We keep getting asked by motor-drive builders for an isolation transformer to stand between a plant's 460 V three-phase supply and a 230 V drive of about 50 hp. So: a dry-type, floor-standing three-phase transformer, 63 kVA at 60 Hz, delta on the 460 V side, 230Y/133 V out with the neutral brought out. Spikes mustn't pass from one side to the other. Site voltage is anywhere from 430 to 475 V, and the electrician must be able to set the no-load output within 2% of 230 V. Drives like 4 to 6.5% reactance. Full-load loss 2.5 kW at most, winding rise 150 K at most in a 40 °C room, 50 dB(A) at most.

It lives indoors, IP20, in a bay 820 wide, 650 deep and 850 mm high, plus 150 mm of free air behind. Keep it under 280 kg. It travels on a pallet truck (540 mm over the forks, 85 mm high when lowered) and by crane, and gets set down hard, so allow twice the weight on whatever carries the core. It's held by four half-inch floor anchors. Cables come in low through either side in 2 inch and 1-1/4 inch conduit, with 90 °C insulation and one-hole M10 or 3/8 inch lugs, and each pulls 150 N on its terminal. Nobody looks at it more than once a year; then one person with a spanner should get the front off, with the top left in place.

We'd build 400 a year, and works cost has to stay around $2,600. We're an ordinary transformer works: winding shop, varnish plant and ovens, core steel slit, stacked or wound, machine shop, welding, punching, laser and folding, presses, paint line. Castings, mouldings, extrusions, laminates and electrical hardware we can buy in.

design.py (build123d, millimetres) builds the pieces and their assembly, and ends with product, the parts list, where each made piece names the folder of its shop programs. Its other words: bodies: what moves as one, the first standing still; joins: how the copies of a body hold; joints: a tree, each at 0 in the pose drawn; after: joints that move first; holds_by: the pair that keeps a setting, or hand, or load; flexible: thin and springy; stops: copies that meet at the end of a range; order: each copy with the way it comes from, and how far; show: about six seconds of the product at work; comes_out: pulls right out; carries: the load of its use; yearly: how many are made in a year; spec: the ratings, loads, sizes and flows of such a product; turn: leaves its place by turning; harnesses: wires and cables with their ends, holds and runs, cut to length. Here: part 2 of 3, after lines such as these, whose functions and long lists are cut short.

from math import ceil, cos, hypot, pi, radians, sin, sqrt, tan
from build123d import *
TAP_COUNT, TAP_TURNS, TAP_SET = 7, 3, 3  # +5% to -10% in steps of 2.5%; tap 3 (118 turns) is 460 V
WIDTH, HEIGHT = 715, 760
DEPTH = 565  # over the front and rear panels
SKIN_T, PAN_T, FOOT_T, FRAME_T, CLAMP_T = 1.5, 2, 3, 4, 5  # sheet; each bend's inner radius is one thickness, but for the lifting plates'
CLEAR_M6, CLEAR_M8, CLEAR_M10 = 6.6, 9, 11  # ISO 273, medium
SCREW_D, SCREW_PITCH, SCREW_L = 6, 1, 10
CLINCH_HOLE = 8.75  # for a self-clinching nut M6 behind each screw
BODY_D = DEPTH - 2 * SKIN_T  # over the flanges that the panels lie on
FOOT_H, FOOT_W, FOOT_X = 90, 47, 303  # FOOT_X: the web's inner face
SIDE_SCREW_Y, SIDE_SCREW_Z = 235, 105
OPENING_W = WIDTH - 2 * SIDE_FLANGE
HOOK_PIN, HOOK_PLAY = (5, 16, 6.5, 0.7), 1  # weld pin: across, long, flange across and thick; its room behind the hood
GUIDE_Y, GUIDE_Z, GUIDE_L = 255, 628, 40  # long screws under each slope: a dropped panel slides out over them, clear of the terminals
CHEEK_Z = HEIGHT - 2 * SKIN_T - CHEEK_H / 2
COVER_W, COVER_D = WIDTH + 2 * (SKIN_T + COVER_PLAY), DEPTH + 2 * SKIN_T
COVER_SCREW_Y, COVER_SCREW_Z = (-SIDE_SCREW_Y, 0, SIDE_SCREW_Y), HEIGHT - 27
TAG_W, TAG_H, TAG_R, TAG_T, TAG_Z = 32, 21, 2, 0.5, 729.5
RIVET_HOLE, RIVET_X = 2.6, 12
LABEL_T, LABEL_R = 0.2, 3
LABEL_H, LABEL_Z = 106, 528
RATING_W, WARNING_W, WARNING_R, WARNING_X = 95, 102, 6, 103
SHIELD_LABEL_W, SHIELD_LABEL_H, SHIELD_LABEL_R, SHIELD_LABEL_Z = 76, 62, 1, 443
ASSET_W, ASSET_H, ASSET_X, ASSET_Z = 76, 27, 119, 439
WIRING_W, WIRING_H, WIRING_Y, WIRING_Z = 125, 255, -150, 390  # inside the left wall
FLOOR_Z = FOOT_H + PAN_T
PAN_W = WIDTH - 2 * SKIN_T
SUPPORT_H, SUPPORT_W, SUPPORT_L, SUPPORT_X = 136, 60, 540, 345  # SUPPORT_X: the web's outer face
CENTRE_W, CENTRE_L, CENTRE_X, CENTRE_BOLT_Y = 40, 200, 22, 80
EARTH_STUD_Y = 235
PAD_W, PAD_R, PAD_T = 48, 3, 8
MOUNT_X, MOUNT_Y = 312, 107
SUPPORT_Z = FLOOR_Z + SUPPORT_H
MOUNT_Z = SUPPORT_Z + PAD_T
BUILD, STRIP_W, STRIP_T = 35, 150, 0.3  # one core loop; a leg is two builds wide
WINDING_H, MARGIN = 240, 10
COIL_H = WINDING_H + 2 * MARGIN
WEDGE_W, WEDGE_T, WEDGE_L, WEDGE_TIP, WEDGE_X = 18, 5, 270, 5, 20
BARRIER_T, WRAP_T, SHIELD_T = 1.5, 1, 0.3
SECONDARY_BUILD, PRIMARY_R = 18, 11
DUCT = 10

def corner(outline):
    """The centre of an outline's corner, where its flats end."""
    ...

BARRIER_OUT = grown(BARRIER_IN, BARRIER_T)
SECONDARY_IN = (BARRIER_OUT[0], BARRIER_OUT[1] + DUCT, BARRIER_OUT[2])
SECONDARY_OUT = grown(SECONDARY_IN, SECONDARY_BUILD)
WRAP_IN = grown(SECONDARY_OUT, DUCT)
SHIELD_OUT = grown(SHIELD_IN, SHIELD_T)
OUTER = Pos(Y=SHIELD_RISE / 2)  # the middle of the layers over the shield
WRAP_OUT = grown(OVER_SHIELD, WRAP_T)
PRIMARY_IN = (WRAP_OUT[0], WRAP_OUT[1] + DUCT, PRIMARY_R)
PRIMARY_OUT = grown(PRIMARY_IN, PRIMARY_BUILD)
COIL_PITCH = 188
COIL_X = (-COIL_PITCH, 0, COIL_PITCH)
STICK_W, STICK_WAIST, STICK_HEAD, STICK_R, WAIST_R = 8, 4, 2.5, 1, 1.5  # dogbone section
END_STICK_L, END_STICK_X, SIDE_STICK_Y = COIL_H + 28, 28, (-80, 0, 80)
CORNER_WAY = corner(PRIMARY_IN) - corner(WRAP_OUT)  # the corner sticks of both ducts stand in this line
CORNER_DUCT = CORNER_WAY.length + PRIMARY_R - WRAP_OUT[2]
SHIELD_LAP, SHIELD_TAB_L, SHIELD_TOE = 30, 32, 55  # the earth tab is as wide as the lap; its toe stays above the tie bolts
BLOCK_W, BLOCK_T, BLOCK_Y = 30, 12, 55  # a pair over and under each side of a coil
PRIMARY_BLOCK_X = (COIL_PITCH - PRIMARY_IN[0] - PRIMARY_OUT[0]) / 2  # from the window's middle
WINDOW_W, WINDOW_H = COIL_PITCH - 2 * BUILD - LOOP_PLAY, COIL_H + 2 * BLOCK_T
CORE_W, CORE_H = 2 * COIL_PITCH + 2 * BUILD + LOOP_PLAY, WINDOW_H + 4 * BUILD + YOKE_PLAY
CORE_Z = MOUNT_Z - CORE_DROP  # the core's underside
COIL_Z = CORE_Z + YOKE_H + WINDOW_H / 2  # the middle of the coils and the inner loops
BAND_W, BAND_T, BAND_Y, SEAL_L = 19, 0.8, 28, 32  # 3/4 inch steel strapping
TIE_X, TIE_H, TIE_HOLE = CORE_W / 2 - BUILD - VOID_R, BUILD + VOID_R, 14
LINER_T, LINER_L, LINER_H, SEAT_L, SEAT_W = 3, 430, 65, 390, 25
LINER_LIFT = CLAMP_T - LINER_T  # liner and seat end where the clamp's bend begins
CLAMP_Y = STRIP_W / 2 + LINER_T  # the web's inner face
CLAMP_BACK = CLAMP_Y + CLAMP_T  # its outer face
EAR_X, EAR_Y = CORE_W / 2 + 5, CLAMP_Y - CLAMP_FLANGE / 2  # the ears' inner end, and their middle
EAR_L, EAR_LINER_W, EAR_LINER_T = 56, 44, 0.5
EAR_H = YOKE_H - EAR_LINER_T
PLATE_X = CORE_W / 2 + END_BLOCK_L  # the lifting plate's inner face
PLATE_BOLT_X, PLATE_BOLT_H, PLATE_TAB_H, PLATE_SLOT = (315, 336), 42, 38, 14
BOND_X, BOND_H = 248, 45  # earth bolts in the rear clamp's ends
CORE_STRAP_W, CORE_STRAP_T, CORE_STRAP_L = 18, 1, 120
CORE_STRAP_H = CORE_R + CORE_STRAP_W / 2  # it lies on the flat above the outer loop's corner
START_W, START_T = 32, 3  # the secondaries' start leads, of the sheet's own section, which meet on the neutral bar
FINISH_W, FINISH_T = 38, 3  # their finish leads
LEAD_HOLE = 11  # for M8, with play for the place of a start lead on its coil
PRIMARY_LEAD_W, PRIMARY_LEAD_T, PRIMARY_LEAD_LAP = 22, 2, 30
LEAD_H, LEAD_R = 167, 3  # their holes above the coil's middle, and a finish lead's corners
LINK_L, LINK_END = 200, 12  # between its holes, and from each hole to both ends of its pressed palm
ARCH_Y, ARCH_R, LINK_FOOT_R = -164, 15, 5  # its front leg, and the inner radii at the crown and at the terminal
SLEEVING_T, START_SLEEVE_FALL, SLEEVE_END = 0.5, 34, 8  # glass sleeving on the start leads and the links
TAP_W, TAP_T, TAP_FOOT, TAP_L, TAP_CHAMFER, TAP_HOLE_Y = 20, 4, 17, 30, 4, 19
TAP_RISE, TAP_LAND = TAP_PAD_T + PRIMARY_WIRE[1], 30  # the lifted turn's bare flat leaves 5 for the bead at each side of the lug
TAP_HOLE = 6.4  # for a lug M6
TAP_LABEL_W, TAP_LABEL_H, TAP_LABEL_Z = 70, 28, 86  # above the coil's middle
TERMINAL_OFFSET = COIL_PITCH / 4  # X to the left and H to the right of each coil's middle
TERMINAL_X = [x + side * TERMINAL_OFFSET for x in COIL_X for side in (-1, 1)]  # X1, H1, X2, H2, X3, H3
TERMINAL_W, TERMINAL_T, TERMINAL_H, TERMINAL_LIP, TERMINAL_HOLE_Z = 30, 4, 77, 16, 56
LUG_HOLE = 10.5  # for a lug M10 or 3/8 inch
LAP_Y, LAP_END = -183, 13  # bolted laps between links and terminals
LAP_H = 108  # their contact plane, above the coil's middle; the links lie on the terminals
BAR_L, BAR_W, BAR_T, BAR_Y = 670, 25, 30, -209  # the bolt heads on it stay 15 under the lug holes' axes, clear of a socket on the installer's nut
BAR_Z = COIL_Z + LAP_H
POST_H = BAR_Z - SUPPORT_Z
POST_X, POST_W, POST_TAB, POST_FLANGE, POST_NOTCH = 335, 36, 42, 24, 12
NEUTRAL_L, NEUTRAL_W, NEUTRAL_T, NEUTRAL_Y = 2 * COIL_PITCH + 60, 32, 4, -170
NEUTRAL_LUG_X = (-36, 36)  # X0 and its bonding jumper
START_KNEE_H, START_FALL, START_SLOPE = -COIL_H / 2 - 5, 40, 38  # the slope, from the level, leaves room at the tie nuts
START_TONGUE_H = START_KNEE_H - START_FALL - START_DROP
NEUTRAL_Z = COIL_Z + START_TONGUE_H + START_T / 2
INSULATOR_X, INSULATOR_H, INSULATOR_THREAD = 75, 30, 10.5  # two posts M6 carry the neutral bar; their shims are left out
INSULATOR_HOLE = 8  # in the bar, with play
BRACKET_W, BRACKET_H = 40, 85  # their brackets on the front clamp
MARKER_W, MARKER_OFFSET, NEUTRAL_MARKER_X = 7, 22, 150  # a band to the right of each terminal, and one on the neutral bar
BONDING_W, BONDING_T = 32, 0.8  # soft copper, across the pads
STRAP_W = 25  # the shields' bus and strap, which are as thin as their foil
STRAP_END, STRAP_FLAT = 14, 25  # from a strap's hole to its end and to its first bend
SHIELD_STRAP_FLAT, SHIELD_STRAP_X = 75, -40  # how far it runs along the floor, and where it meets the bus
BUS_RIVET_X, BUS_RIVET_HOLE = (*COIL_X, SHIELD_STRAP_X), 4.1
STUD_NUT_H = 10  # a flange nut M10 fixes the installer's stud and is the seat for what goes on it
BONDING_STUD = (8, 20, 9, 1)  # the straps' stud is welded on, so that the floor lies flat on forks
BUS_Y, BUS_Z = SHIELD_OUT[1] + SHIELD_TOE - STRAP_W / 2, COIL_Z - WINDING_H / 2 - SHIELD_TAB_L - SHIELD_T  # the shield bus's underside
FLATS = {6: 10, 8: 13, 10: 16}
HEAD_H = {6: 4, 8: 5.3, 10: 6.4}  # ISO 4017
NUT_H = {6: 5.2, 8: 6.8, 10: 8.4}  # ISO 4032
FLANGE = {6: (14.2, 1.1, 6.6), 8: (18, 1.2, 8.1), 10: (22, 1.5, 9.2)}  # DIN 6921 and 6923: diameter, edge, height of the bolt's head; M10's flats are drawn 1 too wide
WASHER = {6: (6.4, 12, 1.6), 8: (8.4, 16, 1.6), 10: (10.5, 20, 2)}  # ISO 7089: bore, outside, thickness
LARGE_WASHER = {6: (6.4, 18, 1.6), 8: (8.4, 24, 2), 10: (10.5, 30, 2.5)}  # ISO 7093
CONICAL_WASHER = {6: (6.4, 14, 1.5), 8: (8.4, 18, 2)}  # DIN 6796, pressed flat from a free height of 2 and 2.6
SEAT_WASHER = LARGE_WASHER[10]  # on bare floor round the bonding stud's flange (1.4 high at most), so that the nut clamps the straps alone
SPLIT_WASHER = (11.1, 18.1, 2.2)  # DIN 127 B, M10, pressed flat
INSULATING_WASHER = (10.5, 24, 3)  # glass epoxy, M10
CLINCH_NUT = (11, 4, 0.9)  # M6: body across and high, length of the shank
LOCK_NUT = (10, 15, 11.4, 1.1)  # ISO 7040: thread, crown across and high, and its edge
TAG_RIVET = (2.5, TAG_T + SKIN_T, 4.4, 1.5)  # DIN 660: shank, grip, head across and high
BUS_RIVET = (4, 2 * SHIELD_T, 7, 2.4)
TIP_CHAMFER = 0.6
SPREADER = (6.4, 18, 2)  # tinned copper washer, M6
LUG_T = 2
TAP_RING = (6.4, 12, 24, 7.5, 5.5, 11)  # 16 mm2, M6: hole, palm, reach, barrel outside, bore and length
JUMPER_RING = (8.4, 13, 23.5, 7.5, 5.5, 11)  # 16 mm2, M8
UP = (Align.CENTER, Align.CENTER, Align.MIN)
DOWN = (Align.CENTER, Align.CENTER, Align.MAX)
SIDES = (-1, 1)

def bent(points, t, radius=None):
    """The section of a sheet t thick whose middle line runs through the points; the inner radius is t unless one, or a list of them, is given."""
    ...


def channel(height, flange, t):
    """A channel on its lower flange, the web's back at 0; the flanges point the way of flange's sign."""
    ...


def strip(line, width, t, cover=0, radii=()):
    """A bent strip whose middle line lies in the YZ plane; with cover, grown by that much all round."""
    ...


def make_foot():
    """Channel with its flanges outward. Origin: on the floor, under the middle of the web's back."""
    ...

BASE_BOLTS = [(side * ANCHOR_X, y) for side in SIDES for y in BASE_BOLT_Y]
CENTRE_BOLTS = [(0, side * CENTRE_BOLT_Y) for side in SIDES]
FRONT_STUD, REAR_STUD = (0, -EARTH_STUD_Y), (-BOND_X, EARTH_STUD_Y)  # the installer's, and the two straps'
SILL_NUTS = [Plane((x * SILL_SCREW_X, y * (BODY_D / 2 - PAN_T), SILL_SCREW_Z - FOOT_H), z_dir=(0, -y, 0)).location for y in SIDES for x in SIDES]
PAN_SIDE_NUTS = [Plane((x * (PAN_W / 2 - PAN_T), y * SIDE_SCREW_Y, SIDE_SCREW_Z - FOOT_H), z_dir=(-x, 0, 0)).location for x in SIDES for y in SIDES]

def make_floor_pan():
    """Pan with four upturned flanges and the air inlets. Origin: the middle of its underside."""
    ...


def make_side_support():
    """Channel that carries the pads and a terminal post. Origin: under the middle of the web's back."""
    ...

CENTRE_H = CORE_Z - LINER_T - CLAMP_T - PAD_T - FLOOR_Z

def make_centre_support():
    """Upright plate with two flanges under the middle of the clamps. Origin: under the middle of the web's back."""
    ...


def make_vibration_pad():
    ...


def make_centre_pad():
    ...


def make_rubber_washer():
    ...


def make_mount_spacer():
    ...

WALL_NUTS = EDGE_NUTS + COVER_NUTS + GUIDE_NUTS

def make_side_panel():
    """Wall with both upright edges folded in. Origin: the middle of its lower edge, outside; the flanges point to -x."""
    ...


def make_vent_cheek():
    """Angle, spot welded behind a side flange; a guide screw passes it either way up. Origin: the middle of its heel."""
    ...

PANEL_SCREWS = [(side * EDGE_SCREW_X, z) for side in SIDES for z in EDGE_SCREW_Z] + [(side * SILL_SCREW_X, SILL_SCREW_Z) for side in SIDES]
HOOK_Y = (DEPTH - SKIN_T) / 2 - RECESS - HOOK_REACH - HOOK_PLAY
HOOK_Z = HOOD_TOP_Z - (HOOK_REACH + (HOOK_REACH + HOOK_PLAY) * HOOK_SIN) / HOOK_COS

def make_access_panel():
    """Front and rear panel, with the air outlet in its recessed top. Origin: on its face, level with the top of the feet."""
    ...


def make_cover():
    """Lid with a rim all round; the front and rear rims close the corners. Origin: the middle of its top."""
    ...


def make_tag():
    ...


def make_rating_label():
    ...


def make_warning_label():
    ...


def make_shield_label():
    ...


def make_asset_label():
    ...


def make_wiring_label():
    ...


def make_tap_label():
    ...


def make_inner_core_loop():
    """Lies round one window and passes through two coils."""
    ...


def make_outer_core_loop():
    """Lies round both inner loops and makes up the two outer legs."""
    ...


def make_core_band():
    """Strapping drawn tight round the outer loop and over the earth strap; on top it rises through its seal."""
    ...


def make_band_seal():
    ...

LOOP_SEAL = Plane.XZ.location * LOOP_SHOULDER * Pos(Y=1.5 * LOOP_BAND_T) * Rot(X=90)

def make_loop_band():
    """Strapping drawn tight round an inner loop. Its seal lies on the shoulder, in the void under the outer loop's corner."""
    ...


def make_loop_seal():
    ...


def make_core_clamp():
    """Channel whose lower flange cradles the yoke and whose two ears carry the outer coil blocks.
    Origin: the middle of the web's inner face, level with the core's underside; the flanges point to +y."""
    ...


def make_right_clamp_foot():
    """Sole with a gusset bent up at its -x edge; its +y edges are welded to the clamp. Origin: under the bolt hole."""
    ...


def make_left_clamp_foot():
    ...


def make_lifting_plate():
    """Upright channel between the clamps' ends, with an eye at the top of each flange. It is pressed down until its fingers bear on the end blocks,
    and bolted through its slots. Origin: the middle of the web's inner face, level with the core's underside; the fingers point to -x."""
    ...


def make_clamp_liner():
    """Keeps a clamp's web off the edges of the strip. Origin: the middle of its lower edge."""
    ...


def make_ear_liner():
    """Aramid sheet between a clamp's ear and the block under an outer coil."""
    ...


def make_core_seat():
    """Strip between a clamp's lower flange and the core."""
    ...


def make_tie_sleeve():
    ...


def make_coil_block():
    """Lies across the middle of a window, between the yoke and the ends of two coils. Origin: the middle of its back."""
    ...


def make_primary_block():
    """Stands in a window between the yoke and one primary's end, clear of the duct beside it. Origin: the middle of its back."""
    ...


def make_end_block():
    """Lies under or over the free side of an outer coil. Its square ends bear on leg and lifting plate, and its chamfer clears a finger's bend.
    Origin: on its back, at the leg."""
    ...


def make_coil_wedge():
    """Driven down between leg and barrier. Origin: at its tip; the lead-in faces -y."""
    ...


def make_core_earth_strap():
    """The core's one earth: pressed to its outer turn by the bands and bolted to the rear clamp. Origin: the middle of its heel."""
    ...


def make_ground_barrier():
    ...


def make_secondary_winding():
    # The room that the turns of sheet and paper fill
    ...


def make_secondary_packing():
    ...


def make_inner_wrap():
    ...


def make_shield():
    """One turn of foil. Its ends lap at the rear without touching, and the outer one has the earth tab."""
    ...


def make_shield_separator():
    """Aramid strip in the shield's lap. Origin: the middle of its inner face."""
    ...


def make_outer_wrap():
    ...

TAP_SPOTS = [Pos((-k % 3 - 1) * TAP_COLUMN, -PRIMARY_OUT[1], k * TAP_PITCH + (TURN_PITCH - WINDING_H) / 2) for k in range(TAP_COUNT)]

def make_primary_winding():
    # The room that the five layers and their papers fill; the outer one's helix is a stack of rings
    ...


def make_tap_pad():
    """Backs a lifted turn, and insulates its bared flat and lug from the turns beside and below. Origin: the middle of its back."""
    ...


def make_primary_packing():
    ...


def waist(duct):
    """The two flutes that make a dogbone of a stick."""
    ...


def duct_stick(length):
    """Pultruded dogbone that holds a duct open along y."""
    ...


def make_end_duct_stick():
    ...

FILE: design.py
def make_side_duct_stick():
    return duct_stick(COIL_H)


def corner_stick(under_r, duct, over_r):
    """Dogbone whose hollow sole sits on one layer's corner, and whose crown, toward +y, shapes the next."""
    with BuildPart() as stick:
        with BuildSketch():
            with Locations((0, duct / 2 - over_r)):
                Circle(over_r)
            Rectangle(STICK_W, 2 * duct, mode=Mode.INTERSECT)
            with Locations((0, -duct / 2 - under_r)):
                Circle(under_r, mode=Mode.SUBTRACT)
            add(waist(duct), mode=Mode.SUBTRACT)
        extrude(amount=COIL_H / 2, both=True)
    return stick.part


def make_inner_corner_stick():
    return corner_stick(SECONDARY_OUT[2], DUCT, WRAP_IN[2])


def make_outer_corner_stick():
    return corner_stick(WRAP_OUT[2], CORNER_DUCT, PRIMARY_R)


START_Y = -SECONDARY_IN[1] + START_T / 2
START_KNEE, START_WAY = Vector(START_Y, START_KNEE_H), Vector(-1 / tan(radians(START_SLOPE)), -1)
START_ELBOW = START_KNEE + START_WAY * START_FALL
START_LINE = [(START_Y, WINDING_H / 2), START_KNEE, START_ELBOW, (START_ELBOW.X, START_TONGUE_H), (NEUTRAL_Y - NEUTRAL_W / 2, START_TONGUE_H)]


def make_start_lead():
    """Welded across the secondary's first turn; it leaves downward to the neutral bar."""
    with BuildPart() as lead:
        add(strip(START_LINE, START_W, START_T))
        with Locations((0, NEUTRAL_Y, 0)):
            Hole(LEAD_HOLE / 2)
    return lead.part


FINISH_Y = -SECONDARY_OUT[1] - FINISH_T / 2
PRIMARY_LEAD_Y = OUTER.position.Y - PRIMARY_IN[1] + PRIMARY_LEAD_T / 2
PRIMARY_LEAD_ENDS = (WINDING_H / 2 - PRIMARY_LEAD_LAP, LEAD_H + LAP_END)


def make_finish_lead():
    """Flat bar, welded across the secondary's last turn. Its flag passes over the duct sticks into line with the X terminal."""
    half, tip = FINISH_W / 2, -TERMINAL_OFFSET - FINISH_W / 2
    with BuildPart() as lead:
        with BuildSketch(Plane.XZ.offset(-FINISH_Y)) as outline:
            Polygon((-half, -WINDING_H / 2), (half, -WINDING_H / 2), (half, LEAD_H + half), (tip, LEAD_H + half), (tip, LEAD_H - half), (-half, LEAD_H - half), align=None)
            fillet(outline.vertices(), LEAD_R)
            with Locations((-TERMINAL_OFFSET, LEAD_H)):
                Circle(CLEAR_M8 / 2, mode=Mode.SUBTRACT)
        extrude(amount=FINISH_T / 2, both=True)
    return lead.part


def make_primary_lead():
    """Straight flat bar, welded to the primary's first turn in line with the H terminal."""
    low, high = PRIMARY_LEAD_ENDS
    with BuildPart() as lead:
        with BuildSketch(Plane.XZ.offset(-PRIMARY_LEAD_Y)):
            with Locations((0, low)):
                Rectangle(PRIMARY_LEAD_W, high - low, align=(Align.CENTER, Align.MIN))
            with Locations((0, LEAD_H)):
                Circle(CLEAR_M8 / 2, mode=Mode.SUBTRACT)
        extrude(amount=PRIMARY_LEAD_T / 2, both=True)
    return lead.part


LINK_RADII = (ARCH_R, ARCH_R, LINK_FOOT_R)


def link_line(y, t):
    """The middle line of a link whose upper palm stands at y; its length gives the crown's height."""
    lap = LAP_H + t / 2
    corners = sum((2 - pi / 2) * (r + t / 2) for r in LINK_RADII)
    crown = round((LINK_L + corners - (y - LAP_Y) + LEAD_H + lap) / 2, 1)
    return [(y, LEAD_H - LINK_END), (y, crown), (ARCH_Y, crown), (ARCH_Y, lap), (LAP_Y - LINK_END, lap)]


FINISH_LINK = (link_line(FINISH_Y - FINISH_T, FINISH_T), FINISH_W, FINISH_T)  # 50 mm2, on its lead's front
PRIMARY_LINK = (link_line(PRIMARY_LEAD_Y + PRIMARY_LEAD_T, PRIMARY_LEAD_T), PRIMARY_LEAD_W, PRIMARY_LEAD_T)  # 20 mm2, on its lead's back


def link(line, width, t):
    # The room that the braid and its pressed palms fill
    with BuildPart() as braid:
        add(strip(line, width, t, radii=LINK_RADII))
        with Locations(Plane((0, line[0][0], LEAD_H), z_dir=(0, 1, 0)), Plane((0, LAP_Y, LAP_H + t / 2))):
            Cylinder(CLEAR_M8 / 2, t, mode=Mode.SUBTRACT)
    return braid.part


def make_finish_link():
    return link(*FINISH_LINK)


def make_primary_link():
    return link(*PRIMARY_LINK)


def sleeving(line, width, t, radii=()):
    """Glass sleeving as it lies on a lead or link."""
    with BuildPart() as sleeve:
        add(strip(line, width, t, SLEEVING_T, radii))
        add(strip(line, width, t, radii=radii), mode=Mode.SUBTRACT)
    return sleeve.part


def link_sleeving(line, width, t):
    return sleeving([(line[0][0], LEAD_H + LINK_END + SLEEVE_END), *line[1:3], (ARCH_Y, LAP_H + SLEEVE_END)], width, t, LINK_RADII)


def make_start_sleeve():
    line = [(START_Y, -COIL_H / 2), START_KNEE, START_KNEE + START_WAY * START_SLEEVE_FALL]
    return sleeving(line, START_W, START_T)


def make_finish_sleeve():
    return link_sleeving(*FINISH_LINK)


def make_primary_sleeve():
    return link_sleeving(*PRIMARY_LINK)


TAP_LINE = [(-TAP_T / 2, 0), (-TAP_T / 2, TAP_FOOT - TAP_T / 2), (-TAP_L, TAP_FOOT - TAP_T / 2)]


def make_tap_lug():
    """Angle welded to a lifted, bared turn before the next is wound, over a copper chill that the pad then replaces.
    Origin: the lower edge of its welded face."""
    with BuildPart() as lug:
        add(strip(TAP_LINE, TAP_W, TAP_T))
        chamfer(lug.edges().filter_by(Axis.Z).group_by(Axis.Y)[0], TAP_CHAMFER)
        with Locations((0, -TAP_HOLE_Y, TAP_FOOT)):
            Hole(TAP_HOLE / 2)
    return lug.part


# ================================================================ terminals
def make_terminal_post():
    """Upright with a tab at each end and a stiffening flange in front. Origin: under the middle of the web's back."""
    front = -POST_W / 2 - 2.5 * FRAME_T
    with BuildPart() as post:
        extrude(Plane.XZ * channel(POST_H, -POST_TAB, FRAME_T), POST_W / 2, both=True)
        flange = bent([(-FRAME_T / 2, 0), (-FRAME_T / 2, front), (-POST_FLANGE, front)], FRAME_T)
        extrude(Plane.XY.offset(POST_H / 2) * flange, POST_H / 2 - POST_NOTCH, both=True)
        with Locations((MOUNT_X - POST_X, 0, POST_H)):
            Hole(CLEAR_M8 / 2)
    return post.part


def make_terminal_bar():
    with BuildPart() as bar:
        Box(BAR_L, BAR_W, BAR_T, align=UP)
        with Locations(*[(x, 0, BAR_T) for x in TERMINAL_X]):
            Hole(CLEAR_M6 / 2)
        with Locations(*[(side * MOUNT_X, 0, BAR_T) for side in SIDES]):
            Hole(CLEAR_M8 / 2)
    return bar.part


TERMINAL_FACE_Y = -BAR_W / 2 - 2 * TERMINAL_T
TERMINAL_LINE = [(LAP_Y + LAP_END - BAR_Y, TERMINAL_T / 2), (TERMINAL_FACE_Y + TERMINAL_T / 2, TERMINAL_T / 2),
                 (TERMINAL_FACE_Y + TERMINAL_T / 2, TERMINAL_H - TERMINAL_T / 2),
                 (TERMINAL_FACE_Y + TERMINAL_T - TERMINAL_LIP, TERMINAL_H - TERMINAL_T / 2)]


def make_terminal():
    """Passes under the bar and stands up before it, with a lip over the installer's lug. Origin: under its fixing hole."""
    with BuildPart() as terminal:
        add(strip(TERMINAL_LINE, TERMINAL_W, TERMINAL_T))
        with BuildSketch():
            Circle(CLEAR_M6 / 2)
            with Locations((0, LAP_Y - BAR_Y)):
                Circle(CLEAR_M8 / 2)
        with BuildSketch(Plane.XZ.offset(-TERMINAL_FACE_Y - TERMINAL_T)):
            with Locations((0, TERMINAL_HOLE_Z)):
                Circle(LUG_HOLE / 2)
        extrude(amount=TERMINAL_T, mode=Mode.SUBTRACT)
    return terminal.part


def make_neutral_bar():
    with BuildPart() as bar:
        Box(NEUTRAL_L, NEUTRAL_W, NEUTRAL_T, align=UP)
        with Locations(*[(x, 0, NEUTRAL_T) for x in COIL_X]):
            Hole(CLEAR_M8 / 2)
        with Locations(*[(x, 0, NEUTRAL_T) for x in NEUTRAL_LUG_X]):
            Hole(LUG_HOLE / 2)
        with Locations(*[(side * INSULATOR_X, 0, NEUTRAL_T) for side in SIDES]):
            Hole(INSULATOR_HOLE / 2)
    return bar.part


def make_neutral_bracket():
    """Angle welded flat to the front clamp's web. Origin: on its sole, under the insulator."""
    heel, sole = -NEUTRAL_Y - CLAMP_BACK - CLAMP_T / 2, -CLAMP_T / 2
    with BuildPart() as bracket:
        add(strip([(-NEUTRAL_W / 2, sole), (heel, sole), (heel, BRACKET_H)], BRACKET_W, CLAMP_T))
        Hole(CLEAR_M6 / 2)
    return bracket.part


def marker(width, t):
    """A self-adhesive band round a bar that lies along x on z = 0."""
    with BuildPart() as band:
        with BuildSketch(Plane.YZ):
            with Locations((0, t / 2)):
                RectangleRounded(width + 2 * LABEL_T, t + 2 * LABEL_T, LABEL_T)
                Rectangle(width, t, mode=Mode.SUBTRACT)
        extrude(amount=MARKER_W / 2, both=True)
    return band.part


def make_terminal_marker():
    return marker(BAR_W, BAR_T)


def make_neutral_marker():
    return marker(NEUTRAL_W, NEUTRAL_T)


# ================================================================ earthing
STRAP_Z = FLOOR_Z + SEAT_WASHER[2]
SHIELD_STRAP_WAY = Vector(SHIELD_STRAP_X, BUS_Y) - Vector(REAR_STUD)


def make_shield_bus():
    """Foil strip, riveted under the toes of the three shields."""
    with BuildPart() as bus:
        with BuildSketch():
            RectangleRounded(2 * COIL_PITCH + SHIELD_LAP, STRAP_W, LABEL_R)
            with Locations(*[(x, 0) for x in BUS_RIVET_X]):
                Circle(BUS_RIVET_HOLE / 2, mode=Mode.SUBTRACT)
        extrude(amount=SHIELD_T)
    return bus.part


def make_shield_strap():
    """Runs from the rear stud along the floor and rises to the shield bus. Origin: under the stud's hole."""
    run, low, high = SHIELD_STRAP_WAY.length, SHIELD_T / 2, BUS_Z - STRAP_Z - SHIELD_T / 2
    with BuildPart() as strap:
        add(strip([(-STRAP_END, low), (SHIELD_STRAP_FLAT, low), (run - STRAP_FLAT, high), (run + STRAP_END, high)], STRAP_W, SHIELD_T))
        Hole(CLEAR_M8 / 2)
        with Locations((0, run, high)):
            Hole(BUS_RIVET_HOLE / 2)
    return strap.part


def make_bonding_strap():
    """Earths the clamps, and through them the core, on the rear stud. Origin: under its lower hole."""
    web, low, high = CLAMP_BACK + BONDING_T / 2 - EARTH_STUD_Y, BONDING_T / 2, CORE_Z + BOND_H - STRAP_Z - SHIELD_T
    with BuildPart() as strap:
        add(strip([(STRAP_END, low), (-STRAP_FLAT, low), (web, high - STRAP_FLAT), (web, high + STRAP_END)], BONDING_W, BONDING_T))
        Hole(CLEAR_M8 / 2)
        with Locations(Plane((0, web, high), z_dir=(0, 1, 0))):
            Hole(CLEAR_M8 / 2)
    return strap.part


# ================================================================ standard parts
def hexagon(d, height):
    """A head or nut with its top corners taken off."""
    with BuildPart() as head:
        with BuildSketch():
            RegularPolygon(FLATS[d] / 2, 6, major_radius=False)
        extrude(amount=height)
        Cone(0.475 * FLATS[d] + sqrt(3) * height, 0.475 * FLATS[d], height, align=UP, mode=Mode.INTERSECT)
    return head.part


def flanged_hexagon(d, height):
    across, edge, _ = FLANGE[d]
    with BuildPart() as head:
        add(hexagon(d, height))
        Cylinder(across / 2, edge, align=UP)
        with Locations((0, 0, edge)):
            Cone(across / 2, 0.49 * FLATS[d], 0.22 * (across - FLATS[d]), align=UP)
    return head.part


def make_bolt(d, length, flanged=False):
    with BuildPart() as bolt:
        add(flanged_hexagon(d, FLANGE[d][2]) if flanged else hexagon(d, HEAD_H[d]))
        Cylinder(d / 2, length, align=DOWN)
        chamfer(bolt.edges().sort_by(Axis.Z)[0], TIP_CHAMFER)
    return bolt.part


def make_nut(d, flanged=False):
    with BuildPart() as nut:
        add(flanged_hexagon(d, d) if flanged else hexagon(d, NUT_H[d]))
        Hole(d / 2)
    return nut.part


def make_lock_nut(d, crown, height, edge):
    with BuildPart() as nut:
        add(hexagon(d, NUT_H[d]))
        Cylinder(crown / 2, height, align=UP)
        fillet(nut.edges().sort_by(Axis.Z)[-1], edge)
        Hole(d / 2)
    return nut.part


def make_clinch_nut(across, height, shank):
    with BuildPart() as nut:
        Cylinder(across / 2, height, align=UP)
        Cylinder(CLINCH_HOLE / 2, shank, align=DOWN)
        Hole(SCREW_D / 2)
    return nut.part


def make_weld_stud(d, length, flange, flange_t):
    with BuildPart() as stud:
        Cylinder(flange / 2, flange_t, align=UP)
        Cylinder(d / 2, length, align=UP)
        chamfer(stud.edges().sort_by(Axis.Z)[-1], TIP_CHAMFER)
    return stud.part


def make_insulator():
    """Moulded post with an octagon round its middle and a tapped insert at each end."""
    with BuildPart() as post:
        Cylinder(0.4 * INSULATOR_H, INSULATOR_H, align=UP)
        with BuildSketch(Plane.XY.offset(INSULATOR_H / 2)):
            RegularPolygon(INSULATOR_H / 2, 8)
        extrude(amount=0.2 * INSULATOR_H, both=True)
        with Locations((0, 0, 0), (0, 0, INSULATOR_H)):
            Cylinder(SCREW_D / 2, 2 * INSULATOR_THREAD, mode=Mode.SUBTRACT)
    return post.part


def make_washer(bore, outside, t, split=False):
    with BuildPart() as washer:
        Cylinder(outside / 2, t, align=UP)
        Hole(bore / 2)
        if split:
            with Locations(Location((outside / 2, 0, t / 2), (30, 0, 0))):
                Box(outside / 2, 0.5, 4 * t, mode=Mode.SUBTRACT)
    return washer.part


def make_ring_lug(hole, palm, reach, barrel, bore, crimp):
    """Tube lug: the palm lies on z = 0 round the stud, and the wire leaves along +x."""
    flat = hole + 1  # the palm is flat as far as a washer or flange reaches
    with BuildPart() as lug:
        with BuildSketch():
            Circle(palm / 2)
            Rectangle(flat + 0.2, palm, align=(Align.MIN, Align.CENTER))
            Circle(hole / 2, mode=Mode.SUBTRACT)
        extrude(amount=LUG_T)
        with BuildSketch(Plane.YZ.offset(flat)):
            RectangleRounded(palm, LUG_T, 0.2 * LUG_T, align=(Align.CENTER, Align.MIN))
        with BuildSketch(Plane.YZ.offset(reach - crimp)):
            RectangleRounded(barrel, barrel, 0.45 * barrel, align=(Align.CENTER, Align.MIN))
        loft()
        extrude(lug.faces().sort_by(Axis.X)[-1], crimp)
        with BuildSketch(Plane.YZ.offset(reach)):
            with Locations((0, barrel / 2)):
                Circle(bore / 2)
        extrude(amount=-crimp, mode=Mode.SUBTRACT)
    return lug.part


def make_rivet(d, grip, head_d, head_h):
    """Solid rivet as set, with a round head at each end."""
    with BuildPart() as rivet:
        with BuildSketch(Plane.XZ):
            Ellipse(head_d / 2, head_h)
            Rectangle(head_d, head_d, align=Align.MIN, mode=Mode.INTERSECT)
        revolve(axis=Axis.Z)
        mirror(about=Plane.XY.offset(-grip / 2))
        Cylinder(d / 2, grip, align=DOWN)
    return rivet.part


# ================================================================ places
ABOVE, BELOW, FRONT, REAR, LEFT, RIGHT = (0, 0, 1), (0, 0, -1), (0, -1, 0), (0, 1, 0), (-1, 0, 0), (1, 0, 0)


def seat(at, facing, toward=None):
    """A place on a face, with z along the way that the face looks and x toward."""
    return Plane(at, x_dir=toward or (REAR if facing[0] else RIGHT), z_dir=facing).location


def over(place, height):
    return place * Pos(Z=height)


def behind(place, grip):
    """The place on the far side of a stack, looking the other way."""
    return place * Pos(Z=-grip) * Rot(X=180)


def on_corners(under, duct):
    """The places of the four sticks on a layer's corners."""
    centre = corner(under)
    return [seat((x * centre.X, y * centre.Y, 0), ABOVE, (y * CORNER_WAY.Y, -x * CORNER_WAY.X, 0)) * Pos(Y=under[2] + duct / 2) for x in SIDES for y in SIDES]


def block_place(side, end, x, y=0):
    """The place of a block that lies x to this side, at the windows' top or bottom."""
    return seat((side * x, y * BLOCK_Y, COIL_Z + end * WINDOW_H / 2), (0, 0, -end), (side, 0, 0))


LEFT_RIGHT = (Rot(Z=180), Rot())  # for pieces drawn as on the right
FRONT_REAR = (Rot(), Rot(Z=180))  # for pieces drawn as in front
COILS = [Pos(x, 0, COIL_Z) for x in COIL_X]
TAPS = [OUTER * spot * Pos(Z=TAP_T - TAP_FOOT / 2, Y=-TAP_RISE) for spot in TAP_SPOTS]
DUCT_FLOORS = ((Pos(), BARRIER_OUT), (Pos(), SECONDARY_OUT), (OUTER, WRAP_OUT))
END_STICKS = [middle * Pos(x * END_STICK_X, y * (under[1] + DUCT / 2)) for middle, under in DUCT_FLOORS for x in SIDES for y in SIDES]
SIDE_STICKS = [Pos(x * (SECONDARY_OUT[0] + DUCT / 2), y) * Rot(Z=90) for x in SIDES for y in SIDE_STICK_Y]
INNER_CORNERS, OUTER_CORNERS = on_corners(SECONDARY_OUT, DUCT), [OUTER * place for place in on_corners(WRAP_OUT, CORNER_DUCT)]
PACKINGS = [Pos(Z=side * (WINDING_H + MARGIN) / 2) for side in SIDES]
WEDGES = [Pos(x * WEDGE_X) * turn * Pos(0, -(STRIP_W + WEDGE_T) / 2, -COIL_H / 2) for x in SIDES for turn in FRONT_REAR]
# Side and end of the blocks across the windows; with y, of those beside the core; with the primary they stand on (outer 1, middle -1), of the rest.
CROSS_BLOCKS = [(side, end) for side in SIDES for end in SIDES]
END_BLOCKS = [(side, end, y) for side, end in CROSS_BLOCKS for y in SIDES]
PRIMARY_BLOCKS = [(side, end, y, on) for y in SIDES for side, end in CROSS_BLOCKS for on in SIDES]
LOOP_BANDS = [turn * Pos(COIL_PITCH / 2, side * BAND_Y, COIL_Z) for turn in LEFT_RIGHT for side in SIDES]
CHEEKS = [turn * Pos(OPENING_W / 2, 0, CHEEK_Z) * flip * Pos(Y=SKIN_T - BODY_D / 2) for turn in LEFT_RIGHT for flip in (Rot(), Rot(X=180))]
HOOKS = [turn * seat((OPENING_W / 2, y * HOOK_Y, HOOK_Z), LEFT) for turn in LEFT_RIGHT for y in SIDES]
INSULATORS = [Pos(side * INSULATOR_X, NEUTRAL_Y, NEUTRAL_Z - INSULATOR_H) for side in SIDES]
WALLS = [turn * Pos(WIDTH / 2, 0, FOOT_H) for turn in LEFT_RIGHT]
EARS = [Pos(x * (EAR_X + EAR_L / 2), y * EAR_Y, CORE_Z + EAR_H) for x in SIDES for y in SIDES]
POSTS = [Pos(-POST_X, BAR_Y, BAR_Z) * Rot(Y=180), Pos(POST_X, BAR_Y, SUPPORT_Z)]
MOUNTS = [Pos(x * MOUNT_X, y * MOUNT_Y, SUPPORT_Z) for x in SIDES for y in SIDES]

# Bolted joints: the seat of the head, and for those with a nut the grip.
PANEL_SEATS = [turn * seat((x, -DEPTH / 2, z), FRONT) for turn in FRONT_REAR for x, z in PANEL_SCREWS]
COVER_SEATS = [turn * seat((COVER_W / 2, y, COVER_SCREW_Z), RIGHT) for turn in LEFT_RIGHT for y in COVER_SCREW_Y]

SIDE_SEATS = [turn * seat((WIDTH / 2, y * SIDE_SCREW_Y, SIDE_SCREW_Z), RIGHT) for turn in LEFT_RIGHT for y in SIDES]
GUIDE_SEATS = [turn * seat((WIDTH / 2, y * GUIDE_Y, GUIDE_Z), RIGHT) for turn in LEFT_RIGHT for y in SIDES]
INSULATOR_SEATS = [*[behind(place, CLAMP_T) for place in INSULATORS], *[over(place, INSULATOR_H + NEUTRAL_T) for place in INSULATORS]]
PLATE_JOINTS = [(turn * seat((side * x, -CLAMP_BACK, CORE_Z + PLATE_BOLT_H), FRONT), 2 * CLAMP_T) for turn in FRONT_REAR for side in SIDES for x in PLATE_BOLT_X]
BASE_JOINTS = [(Pos(x, y, FLOOR_Z + FRAME_T), FRAME_T + PAN_T + FOOT_T) for x, y in BASE_BOLTS]
BASE_JOINTS += [(Pos(x, y, FLOOR_Z + FRAME_T), PAN_T + FRAME_T) for x, y in CENTRE_BOLTS]
POST_JOINTS = [(Pos(side * MOUNT_X, BAR_Y, SUPPORT_Z + FRAME_T), 2 * FRAME_T) for side in SIDES]
BAR_JOINTS = [(Pos(side * MOUNT_X, BAR_Y, BAR_Z + BAR_T), BAR_T + FRAME_T) for side in SIDES]
TERMINAL_JOINTS = [(Pos(x, BAR_Y, BAR_Z + BAR_T), BAR_T + TERMINAL_T) for x in TERMINAL_X]

# The tie bolts pass through the outer loop. They touch the front clamp only, so that they close no turn round it.
# A spring washer and the baked varnish lock each nut.
TIE_SEATS = [seat((side * TIE_X, CLAMP_BACK, CORE_Z + TIE_H), REAR) for side in SIDES]
TIE_JOINTS = [(over(place, INSULATING_WASHER[2]), 2 * CLAMP_BACK + INSULATING_WASHER[2]) for place in TIE_SEATS]

# The jumpers close the delta: H1 goes to coil 2, H2 to coil 3 and H3 to coil 1.
JUMPER_COIL = (1, 2, 0)
JUMPER_WAY = [1 if c > h else -1 for h, c in enumerate(JUMPER_COIL)]
JUMPER_LEAN = 0.6  # under the terminals the ring lugs point sideways and a little forward
TAP_LUG_WAY = ((1, -0.7, 0), FRONT, FRONT)  # those on the taps hold the loops out before the other taps
JUMPER_LUGS = [coil * seat((TERMINAL_OFFSET, LAP_Y, LAP_H - TERMINAL_T), BELOW, (way, -JUMPER_LEAN, 0)) for coil, way in zip(COILS, JUMPER_WAY)]
TAP_LUGS = [coil * TAPS[TAP_SET - 1] * seat((0, -TAP_HOLE_Y, TAP_FOOT + SPREADER[2]), ABOVE, way) for coil, way in zip(COILS, TAP_LUG_WAY)]

# Where current passes, the head bears on tinned copper, and the nut on aluminium or a link's palm through a conical and a large washer.
# Both metals are tinned. At a tap, a copper washer spreads the ring lug's pressure: 5 N m gives 19 MPa on the aluminium.
TAP_JOINTS = [(over(lug, LUG_T), LUG_T + SPREADER[2] + TAP_T) for lug in TAP_LUGS]
LAP_JOINTS = [(Pos(x, NEUTRAL_Y, NEUTRAL_Z + NEUTRAL_T), NEUTRAL_T + START_T) for x in COIL_X]
LAP_JOINTS += [(seat((x - TERMINAL_OFFSET, LAP_Y, BAR_Z - TERMINAL_T), BELOW), TERMINAL_T + FINISH_T) for x in COIL_X]
LAP_JOINTS += [(over(lug, LUG_T), LUG_T + TERMINAL_T + PRIMARY_LEAD_T) for lug in JUMPER_LUGS]
LAP_JOINTS += [(coil * seat((-TERMINAL_OFFSET, FINISH_Y - 1.5 * FINISH_T, LEAD_H), FRONT), 2 * FINISH_T) for coil in COILS]
LAP_JOINTS += [(coil * seat((TERMINAL_OFFSET, PRIMARY_LEAD_Y + 1.5 * PRIMARY_LEAD_T, LEAD_H), REAR), 2 * PRIMARY_LEAD_T) for coil in COILS]

# The rear clamp's left bolt takes the bonding strap, and its right one the core's strap. The lifting plates earth the front clamp.
STUD_SEAT, WELD_SEAT, STRAP_SEAT = Pos(*FRONT_STUD, FLOOR_Z), Pos(*REAR_STUD, FLOOR_Z), Pos(*REAR_STUD, STRAP_Z)
BOND_SEATS = [seat((side * BOND_X, CLAMP_BACK, CORE_Z + BOND_H), REAR) for side in SIDES]
BOND_JOINTS = [(place, CLAMP_T + t) for place, t in zip(BOND_SEATS, (0, CORE_STRAP_T))]
BUS_RIVETS = [*[seat((x, BUS_Y, BUS_Z), BELOW) for x in COIL_X], Pos(SHIELD_STRAP_X, BUS_Y, BUS_Z + SHIELD_T)]
EARTH_WASHERS = [over(STRAP_SEAT, SHIELD_T + BONDING_T), over(BOND_SEATS[0], BONDING_T)]
EARTH_SPRINGS = [over(place, LARGE_WASHER[8][2]) for place in EARTH_WASHERS]  # they follow the soft copper as it beds in
EARTH_NUTS = [STUD_SEAT, over(STUD_SEAT, STUD_NUT_H)]


def head_side(joints, *washers):
    """The places on the joints' seats, over these washers."""
    return [over(place, sum(t for _, _, t in washers)) for place, _ in joints]


def nut_side(joints, *washers):
    """The places behind the joints, past these washers."""
    return [behind(place, grip + sum(t for _, _, t in washers)) for place, grip in joints]


if __name__ == "__main__":
    foot, side_support, side_panel, vent_cheek, access_panel = make_foot(), make_side_support(), make_side_panel(), make_vent_cheek(), make_access_panel()
    vibration_pad, rubber_washer, mount_spacer = make_vibration_pad(), make_rubber_washer(), make_mount_spacer()
    inner_core_loop, core_band, band_seal, core_clamp = make_inner_core_loop(), make_core_band(), make_band_seal(), make_core_clamp()
    right_clamp_foot, left_clamp_foot = make_right_clamp_foot(), make_left_clamp_foot()
    clamp_liner, core_seat, tie_sleeve, coil_block, coil_wedge = make_clamp_liner(), make_core_seat(), make_tie_sleeve(), make_coil_block(), make_coil_wedge()
    lifting_plate, end_block, primary_block, tap_pad = make_lifting_plate(), make_end_block(), make_primary_block(), make_tap_pad()
    loop_band, loop_seal, finish_link, primary_link = make_loop_band(), make_loop_seal(), make_finish_link(), make_primary_link()
    neutral_bracket, insulator, hook_pin = make_neutral_bracket(), make_insulator(), make_weld_stud(*HOOK_PIN)
    ground_barrier, inner_wrap, shield, outer_wrap = make_ground_barrier(), make_inner_wrap(), make_shield(), make_outer_wrap()
    secondary_winding, secondary_packing = make_secondary_winding(), make_secondary_packing()
    primary_winding, primary_packing = make_primary_winding(), make_primary_packing()
    end_duct_stick, side_duct_stick = make_end_duct_stick(), make_side_duct_stick()
    inner_corner_stick, outer_corner_stick = make_inner_corner_stick(), make_outer_corner_stick()
    shield_separator, tap_label, ear_liner = make_shield_separator(), make_tap_label(), make_ear_liner()
    start_sleeve, finish_sleeve, primary_sleeve = make_start_sleeve(), make_finish_sleeve(), make_primary_sleeve()
    start_lead, finish_lead, primary_lead, tap_lug = make_start_lead(), make_finish_lead(), make_primary_lead(), make_tap_lug()
    terminal_post, terminal, terminal_marker = make_terminal_post(), make_terminal(), make_terminal_marker()
    case_screw, terminal_bolt = make_bolt(SCREW_D, SCREW_L, flanged=True), make_bolt(6, 45, flanged=True)
    guide_screw, insulator_screw = make_bolt(SCREW_D, GUIDE_L, flanged=True), make_bolt(6, 12, flanged=True)
    short_bolt, long_bolt = make_bolt(8, 20, flanged=True), make_bolt(8, 45, flanged=True)
    tap_bolt, lap_bolt, mount_bolt, tie_bolt = make_bolt(6, 20), make_bolt(8, 25), make_bolt(10, 40), make_bolt(10, 190)
    flange_nut = {d: make_nut(d, flanged=True) for d in FLANGE}
    nut = {d: make_nut(d) for d in NUT_H}
    washer = {d: make_washer(*sizes) for d, sizes in WASHER.items()}
    large_washer = {d: make_washer(*sizes) for d, sizes in LARGE_WASHER.items()}
    conical_washer = {d: make_washer(*sizes) for d, sizes in CONICAL_WASHER.items()}
    split_washer, insulating_washer, spreader = make_washer(*SPLIT_WASHER, split=True), make_washer(*INSULATING_WASHER), make_washer(*SPREADER)
    lock_nut, clinch_nut = make_lock_nut(*LOCK_NUT), make_clinch_nut(*CLINCH_NUT)
    tag_rivet, bus_rivet = make_rivet(*TAG_RIVET), make_rivet(*BUS_RIVET)
    tap_ring, jumper_ring = make_ring_lug(*TAP_RING), make_ring_lug(*JUMPER_RING)

    assembly = Compound(children=[
        *[turn * Pos(FOOT_X) * foot for turn in LEFT_RIGHT],  # Foot
        Pos(Z=FOOT_H) * make_floor_pan(),  # Floor pan-1
        *[turn * Pos(SUPPORT_X, 0, FLOOR_Z) * side_support for turn in LEFT_RIGHT],  # Side support
        Pos(CENTRE_X, 0, FLOOR_Z) * make_centre_support(),  # Centre support-1
        Pos(Z=FLOOR_Z + CENTRE_H) * make_centre_pad(),  # Centre pad-1
        *[place * vibration_pad for place in MOUNTS],  # Vibration pad
        *[over(place, PAD_T + FRAME_T) * rubber_washer for place in MOUNTS],  # Rubber washer
        *[place * mount_spacer for place in MOUNTS],  # Mount spacer
        *[wall * side_panel for wall in WALLS],  # Side panel
        *[place * vent_cheek for place in CHEEKS],  # Vent cheek
        *[place * hook_pin for place in HOOKS],  # Hook pin
        *[turn * Pos(0, -DEPTH / 2, FOOT_H) * access_panel for turn in FRONT_REAR],  # Access panel
        Pos(Z=HEIGHT) * make_cover(),  # Cover-1
        seat((0, -COVER_D / 2, TAG_Z), FRONT) * make_tag(),  # Tag-1
        *[seat((side * RIVET_X, -COVER_D / 2 - TAG_T, TAG_Z), FRONT) * tag_rivet for side in SIDES],  # Tag rivet
        seat((0, -DEPTH / 2, LABEL_Z), FRONT) * make_rating_label(),  # Rating label-1
        seat((WARNING_X, -DEPTH / 2, LABEL_Z), FRONT) * make_warning_label(),  # Warning label-1
        seat((0, -DEPTH / 2, SHIELD_LABEL_Z), FRONT) * make_shield_label(),  # Shield label-1
        seat((ASSET_X, -DEPTH / 2, ASSET_Z), FRONT) * make_asset_label(),  # Asset label-1
        seat((-PAN_W / 2, WIRING_Y, WIRING_Z), RIGHT) * make_wiring_label(),  # Wiring label-1
        *[Pos(side * COIL_PITCH / 2, 0, COIL_Z) * inner_core_loop for side in SIDES],  # Inner core loop
        *[place * loop_band for place in LOOP_BANDS],  # Loop band
        *[place * LOOP_SEAL * loop_seal for place in LOOP_BANDS],  # Loop seal
        Pos(Z=CORE_Z + CORE_H / 2) * make_outer_core_loop(),  # Outer core loop-1
        *[Pos(0, side * BAND_Y, CORE_Z + CORE_H / 2) * core_band for side in SIDES],  # Core band
        *[Pos(0, side * BAND_Y, CORE_Z + CORE_H + 1.5 * BAND_T) * band_seal for side in SIDES],  # Band seal
        *[turn * Pos(0, -CLAMP_Y, CORE_Z) * core_clamp for turn in FRONT_REAR],  # Core clamp
        *[turn * Pos(MOUNT_X, -MOUNT_Y, MOUNT_Z) * right_clamp_foot for turn in FRONT_REAR],  # Right clamp foot
        *[turn * Pos(-MOUNT_X, -MOUNT_Y, MOUNT_Z) * left_clamp_foot for turn in FRONT_REAR],  # Left clamp foot
        *[turn * Pos(PLATE_X, 0, CORE_Z) * lifting_plate for turn in LEFT_RIGHT],  # Lifting plate
        *[turn * seat((0, -STRIP_W / 2, CORE_Z + LINER_LIFT), FRONT) * clamp_liner for turn in FRONT_REAR],  # Clamp liner
        *[place * ear_liner for place in EARS],  # Ear liner
        *[Pos(0, side * (CLAMP_Y - CLAMP_T - SEAT_W / 2), CORE_Z - LINER_T) * core_seat for side in SIDES],  # Core seat
        *[seat((side * TIE_X, 0, CORE_Z + TIE_H), FRONT) * tie_sleeve for side in SIDES],  # Tie sleeve
        Pos(CORE_W / 2, CLAMP_Y, CORE_Z + CORE_STRAP_H) * make_core_earth_strap(),  # Core earth strap-1
        *[block_place(side, end, COIL_PITCH / 2) * coil_block for side, end in CROSS_BLOCKS],  # Coil block
        *[block_place(side, end, COIL_PITCH / 2 + on * PRIMARY_BLOCK_X, y) * primary_block for side, end, y, on in PRIMARY_BLOCKS],  # Primary block
        *[block_place(side, end, CORE_W / 2, y) * end_block for side, end, y in END_BLOCKS],  # End block
        *[coil * place * coil_wedge for coil in COILS for place in WEDGES],  # Coil wedge
        *[coil * ground_barrier for coil in COILS],  # Ground barrier
        *[coil * secondary_winding for coil in COILS],  # Secondary winding
        *[coil * place * secondary_packing for coil in COILS for place in PACKINGS],  # Secondary packing
        *[coil * inner_wrap for coil in COILS],  # Inner wrap
        *[coil * shield for coil in COILS],  # Shield
        *[coil * seat((0, SHIELD_OUT[1], 0), REAR) * shield_separator for coil in COILS],  # Shield separator
        *[coil * OUTER * outer_wrap for coil in COILS],  # Outer wrap
        *[coil * OUTER * primary_winding for coil in COILS],  # Primary winding
        *[coil * OUTER * place * primary_packing for coil in COILS for place in PACKINGS],  # Primary packing
        *[coil * place * end_duct_stick for coil in COILS for place in END_STICKS],  # End duct stick
        *[coil * place * side_duct_stick for coil in COILS for place in SIDE_STICKS],  # Side duct stick
        *[coil * place * inner_corner_stick for coil in COILS for place in INNER_CORNERS],  # Inner corner stick
        *[coil * place * outer_corner_stick for coil in COILS for place in OUTER_CORNERS],  # Outer corner stick
        *[coil * start_lead for coil in COILS],  # Start lead
        *[coil * finish_lead for coil in COILS],  # Finish lead
        *[coil * Pos(TERMINAL_OFFSET) * primary_lead for coil in COILS],  # Primary lead
        *[coil * Pos(-TERMINAL_OFFSET) * finish_link for coil in COILS],  # Finish link
        *[coil * Pos(TERMINAL_OFFSET) * primary_link for coil in COILS],  # Primary link
        *[coil * start_sleeve for coil in COILS],  # Start sleeve
        *[coil * Pos(-TERMINAL_OFFSET) * finish_sleeve for coil in COILS],  # Finish sleeve
        *[coil * Pos(TERMINAL_OFFSET) * primary_sleeve for coil in COILS],  # Primary sleeve
        *[coil * OUTER * spot * tap_pad for coil in COILS for spot in TAP_SPOTS],  # Tap pad
        *[coil * place * tap_lug for coil in COILS for place in TAPS],  # Tap lug
        *[coil * OUTER * seat((0, -PRIMARY_OUT[1], TAP_LABEL_Z), FRONT) * tap_label for coil in COILS],  # Tap label
        *[place * terminal_post for place in POSTS],  # Terminal post
        Pos(0, BAR_Y, BAR_Z) * make_terminal_bar(),  # Terminal bar-1
        *[Pos(x, BAR_Y, BAR_Z - TERMINAL_T) * terminal for x in TERMINAL_X],  # Terminal
        Pos(0, NEUTRAL_Y, NEUTRAL_Z) * make_neutral_bar(),  # Neutral bar-1
        *[place * neutral_bracket for place in INSULATORS],  # Neutral bracket
        *[place * insulator for place in INSULATORS],  # Neutral insulator
        *[Pos(x + MARKER_OFFSET, BAR_Y, BAR_Z) * terminal_marker for x in TERMINAL_X],  # Terminal marker
        Pos(NEUTRAL_MARKER_X, NEUTRAL_Y, NEUTRAL_Z) * make_neutral_marker(),  # Neutral marker-1
        Pos(0, BUS_Y, BUS_Z) * make_shield_bus(),  # Shield bus-1
        *[place * bus_rivet for place in BUS_RIVETS],  # Bus rivet
        STRAP_SEAT * seat((0, 0, 0), ABOVE, SHIELD_STRAP_WAY) * Rot(Z=-90) * make_shield_strap(),  # Shield strap-1
        over(STRAP_SEAT, SHIELD_T) * make_bonding_strap(),  # Bonding strap-1
        *[place * jumper_ring for place in JUMPER_LUGS],  # Jumper ring lug
        *[place * tap_ring for place in TAP_LUGS],  # Tap ring lug
        *[behind(place, 0) * spreader for place in TAP_LUGS],  # Tap copper washer
        *[place * case_screw for place in PANEL_SEATS],  # Panel screw
        *[place * case_screw for place in COVER_SEATS],  # Cover screw
        *[place * case_screw for place in SIDE_SEATS],  # Side screw
        *[place * guide_screw for place in GUIDE_SEATS],  # Guide screw
        *[place * insulator_screw for place in INSULATOR_SEATS],  # Insulator screw
        *[Pos(Z=FOOT_H) * place * clinch_nut for place in SILL_NUTS + PAN_SIDE_NUTS],  # Floor clinch nut
        *[wall * place * clinch_nut for wall in WALLS for place in WALL_NUTS],  # Wall clinch nut
        *[place * short_bolt for place, _ in BASE_JOINTS + POST_JOINTS + PLATE_JOINTS],  # Frame bolt
        *[place * long_bolt for place, _ in BAR_JOINTS],  # Bar bolt
        *[behind(*joint) * flange_nut[8] for joint in BASE_JOINTS + POST_JOINTS + BAR_JOINTS + PLATE_JOINTS],  # Frame nut
        *[place * terminal_bolt for place, _ in TERMINAL_JOINTS],  # Terminal bolt
        *[behind(*joint) * flange_nut[6] for joint in TERMINAL_JOINTS],  # Terminal nut
        behind(STUD_SEAT, PAN_T) * make_bolt(10, 35, flanged=True),  # Earth stud-1
        WELD_SEAT * make_weld_stud(*BONDING_STUD),  # Bonding stud-1
        WELD_SEAT * make_washer(*SEAT_WASHER),  # Earth seat washer-1
        *[behind(*joint) * short_bolt for joint in BOND_JOINTS],  # Earth bolt
        *[place * flange_nut[10] for place in EARTH_NUTS],  # Earth nut
        BOND_SEATS[1] * flange_nut[8],  # Clamp nut-1
        *[place * large_washer[8] for place in EARTH_WASHERS],  # Earth washer
        *[place * conical_washer[8] for place in EARTH_SPRINGS],  # Earth spring washer
        *[over(place, CONICAL_WASHER[8][2]) * nut[8] for place in EARTH_SPRINGS],  # Strap nut
        *[place * lap_bolt for place in head_side(LAP_JOINTS, WASHER[8])],  # Lap bolt
        *[place * washer[8] for place in head_side(LAP_JOINTS)],  # Lap washer
        *[place * large_washer[8] for place in nut_side(LAP_JOINTS)],  # Lap large washer
        *[place * conical_washer[8] for place in nut_side(LAP_JOINTS, LARGE_WASHER[8])],  # Lap spring washer
        *[place * nut[8] for place in nut_side(LAP_JOINTS, LARGE_WASHER[8], CONICAL_WASHER[8])],  # Lap nut
        *[place * tap_bolt for place in head_side(TAP_JOINTS, WASHER[6])],  # Tap bolt
        *[place * washer[6] for place in head_side(TAP_JOINTS)],  # Tap washer
        *[place * large_washer[6] for place in nut_side(TAP_JOINTS)],  # Tap large washer
        *[place * conical_washer[6] for place in nut_side(TAP_JOINTS, LARGE_WASHER[6])],  # Tap spring washer
        *[place * nut[6] for place in nut_side(TAP_JOINTS, LARGE_WASHER[6], CONICAL_WASHER[6])],  # Tap nut
        *[place * tie_bolt for place in head_side(TIE_JOINTS, WASHER[10])],  # Tie bolt
        *[place * insulating_washer for place in TIE_SEATS],  # Tie insulating washer
        *[place * washer[10] for place in head_side(TIE_JOINTS) + nut_side(TIE_JOINTS)],  # Tie washer
        *[place * split_washer for place in nut_side(TIE_JOINTS, WASHER[10])],  # Tie spring washer
        *[place * nut[10] for place in nut_side(TIE_JOINTS, WASHER[10], SPLIT_WASHER)],  # Tie nut
        *[behind(place, FRAME_T) * mount_bolt for place in MOUNTS],  # Mount bolt
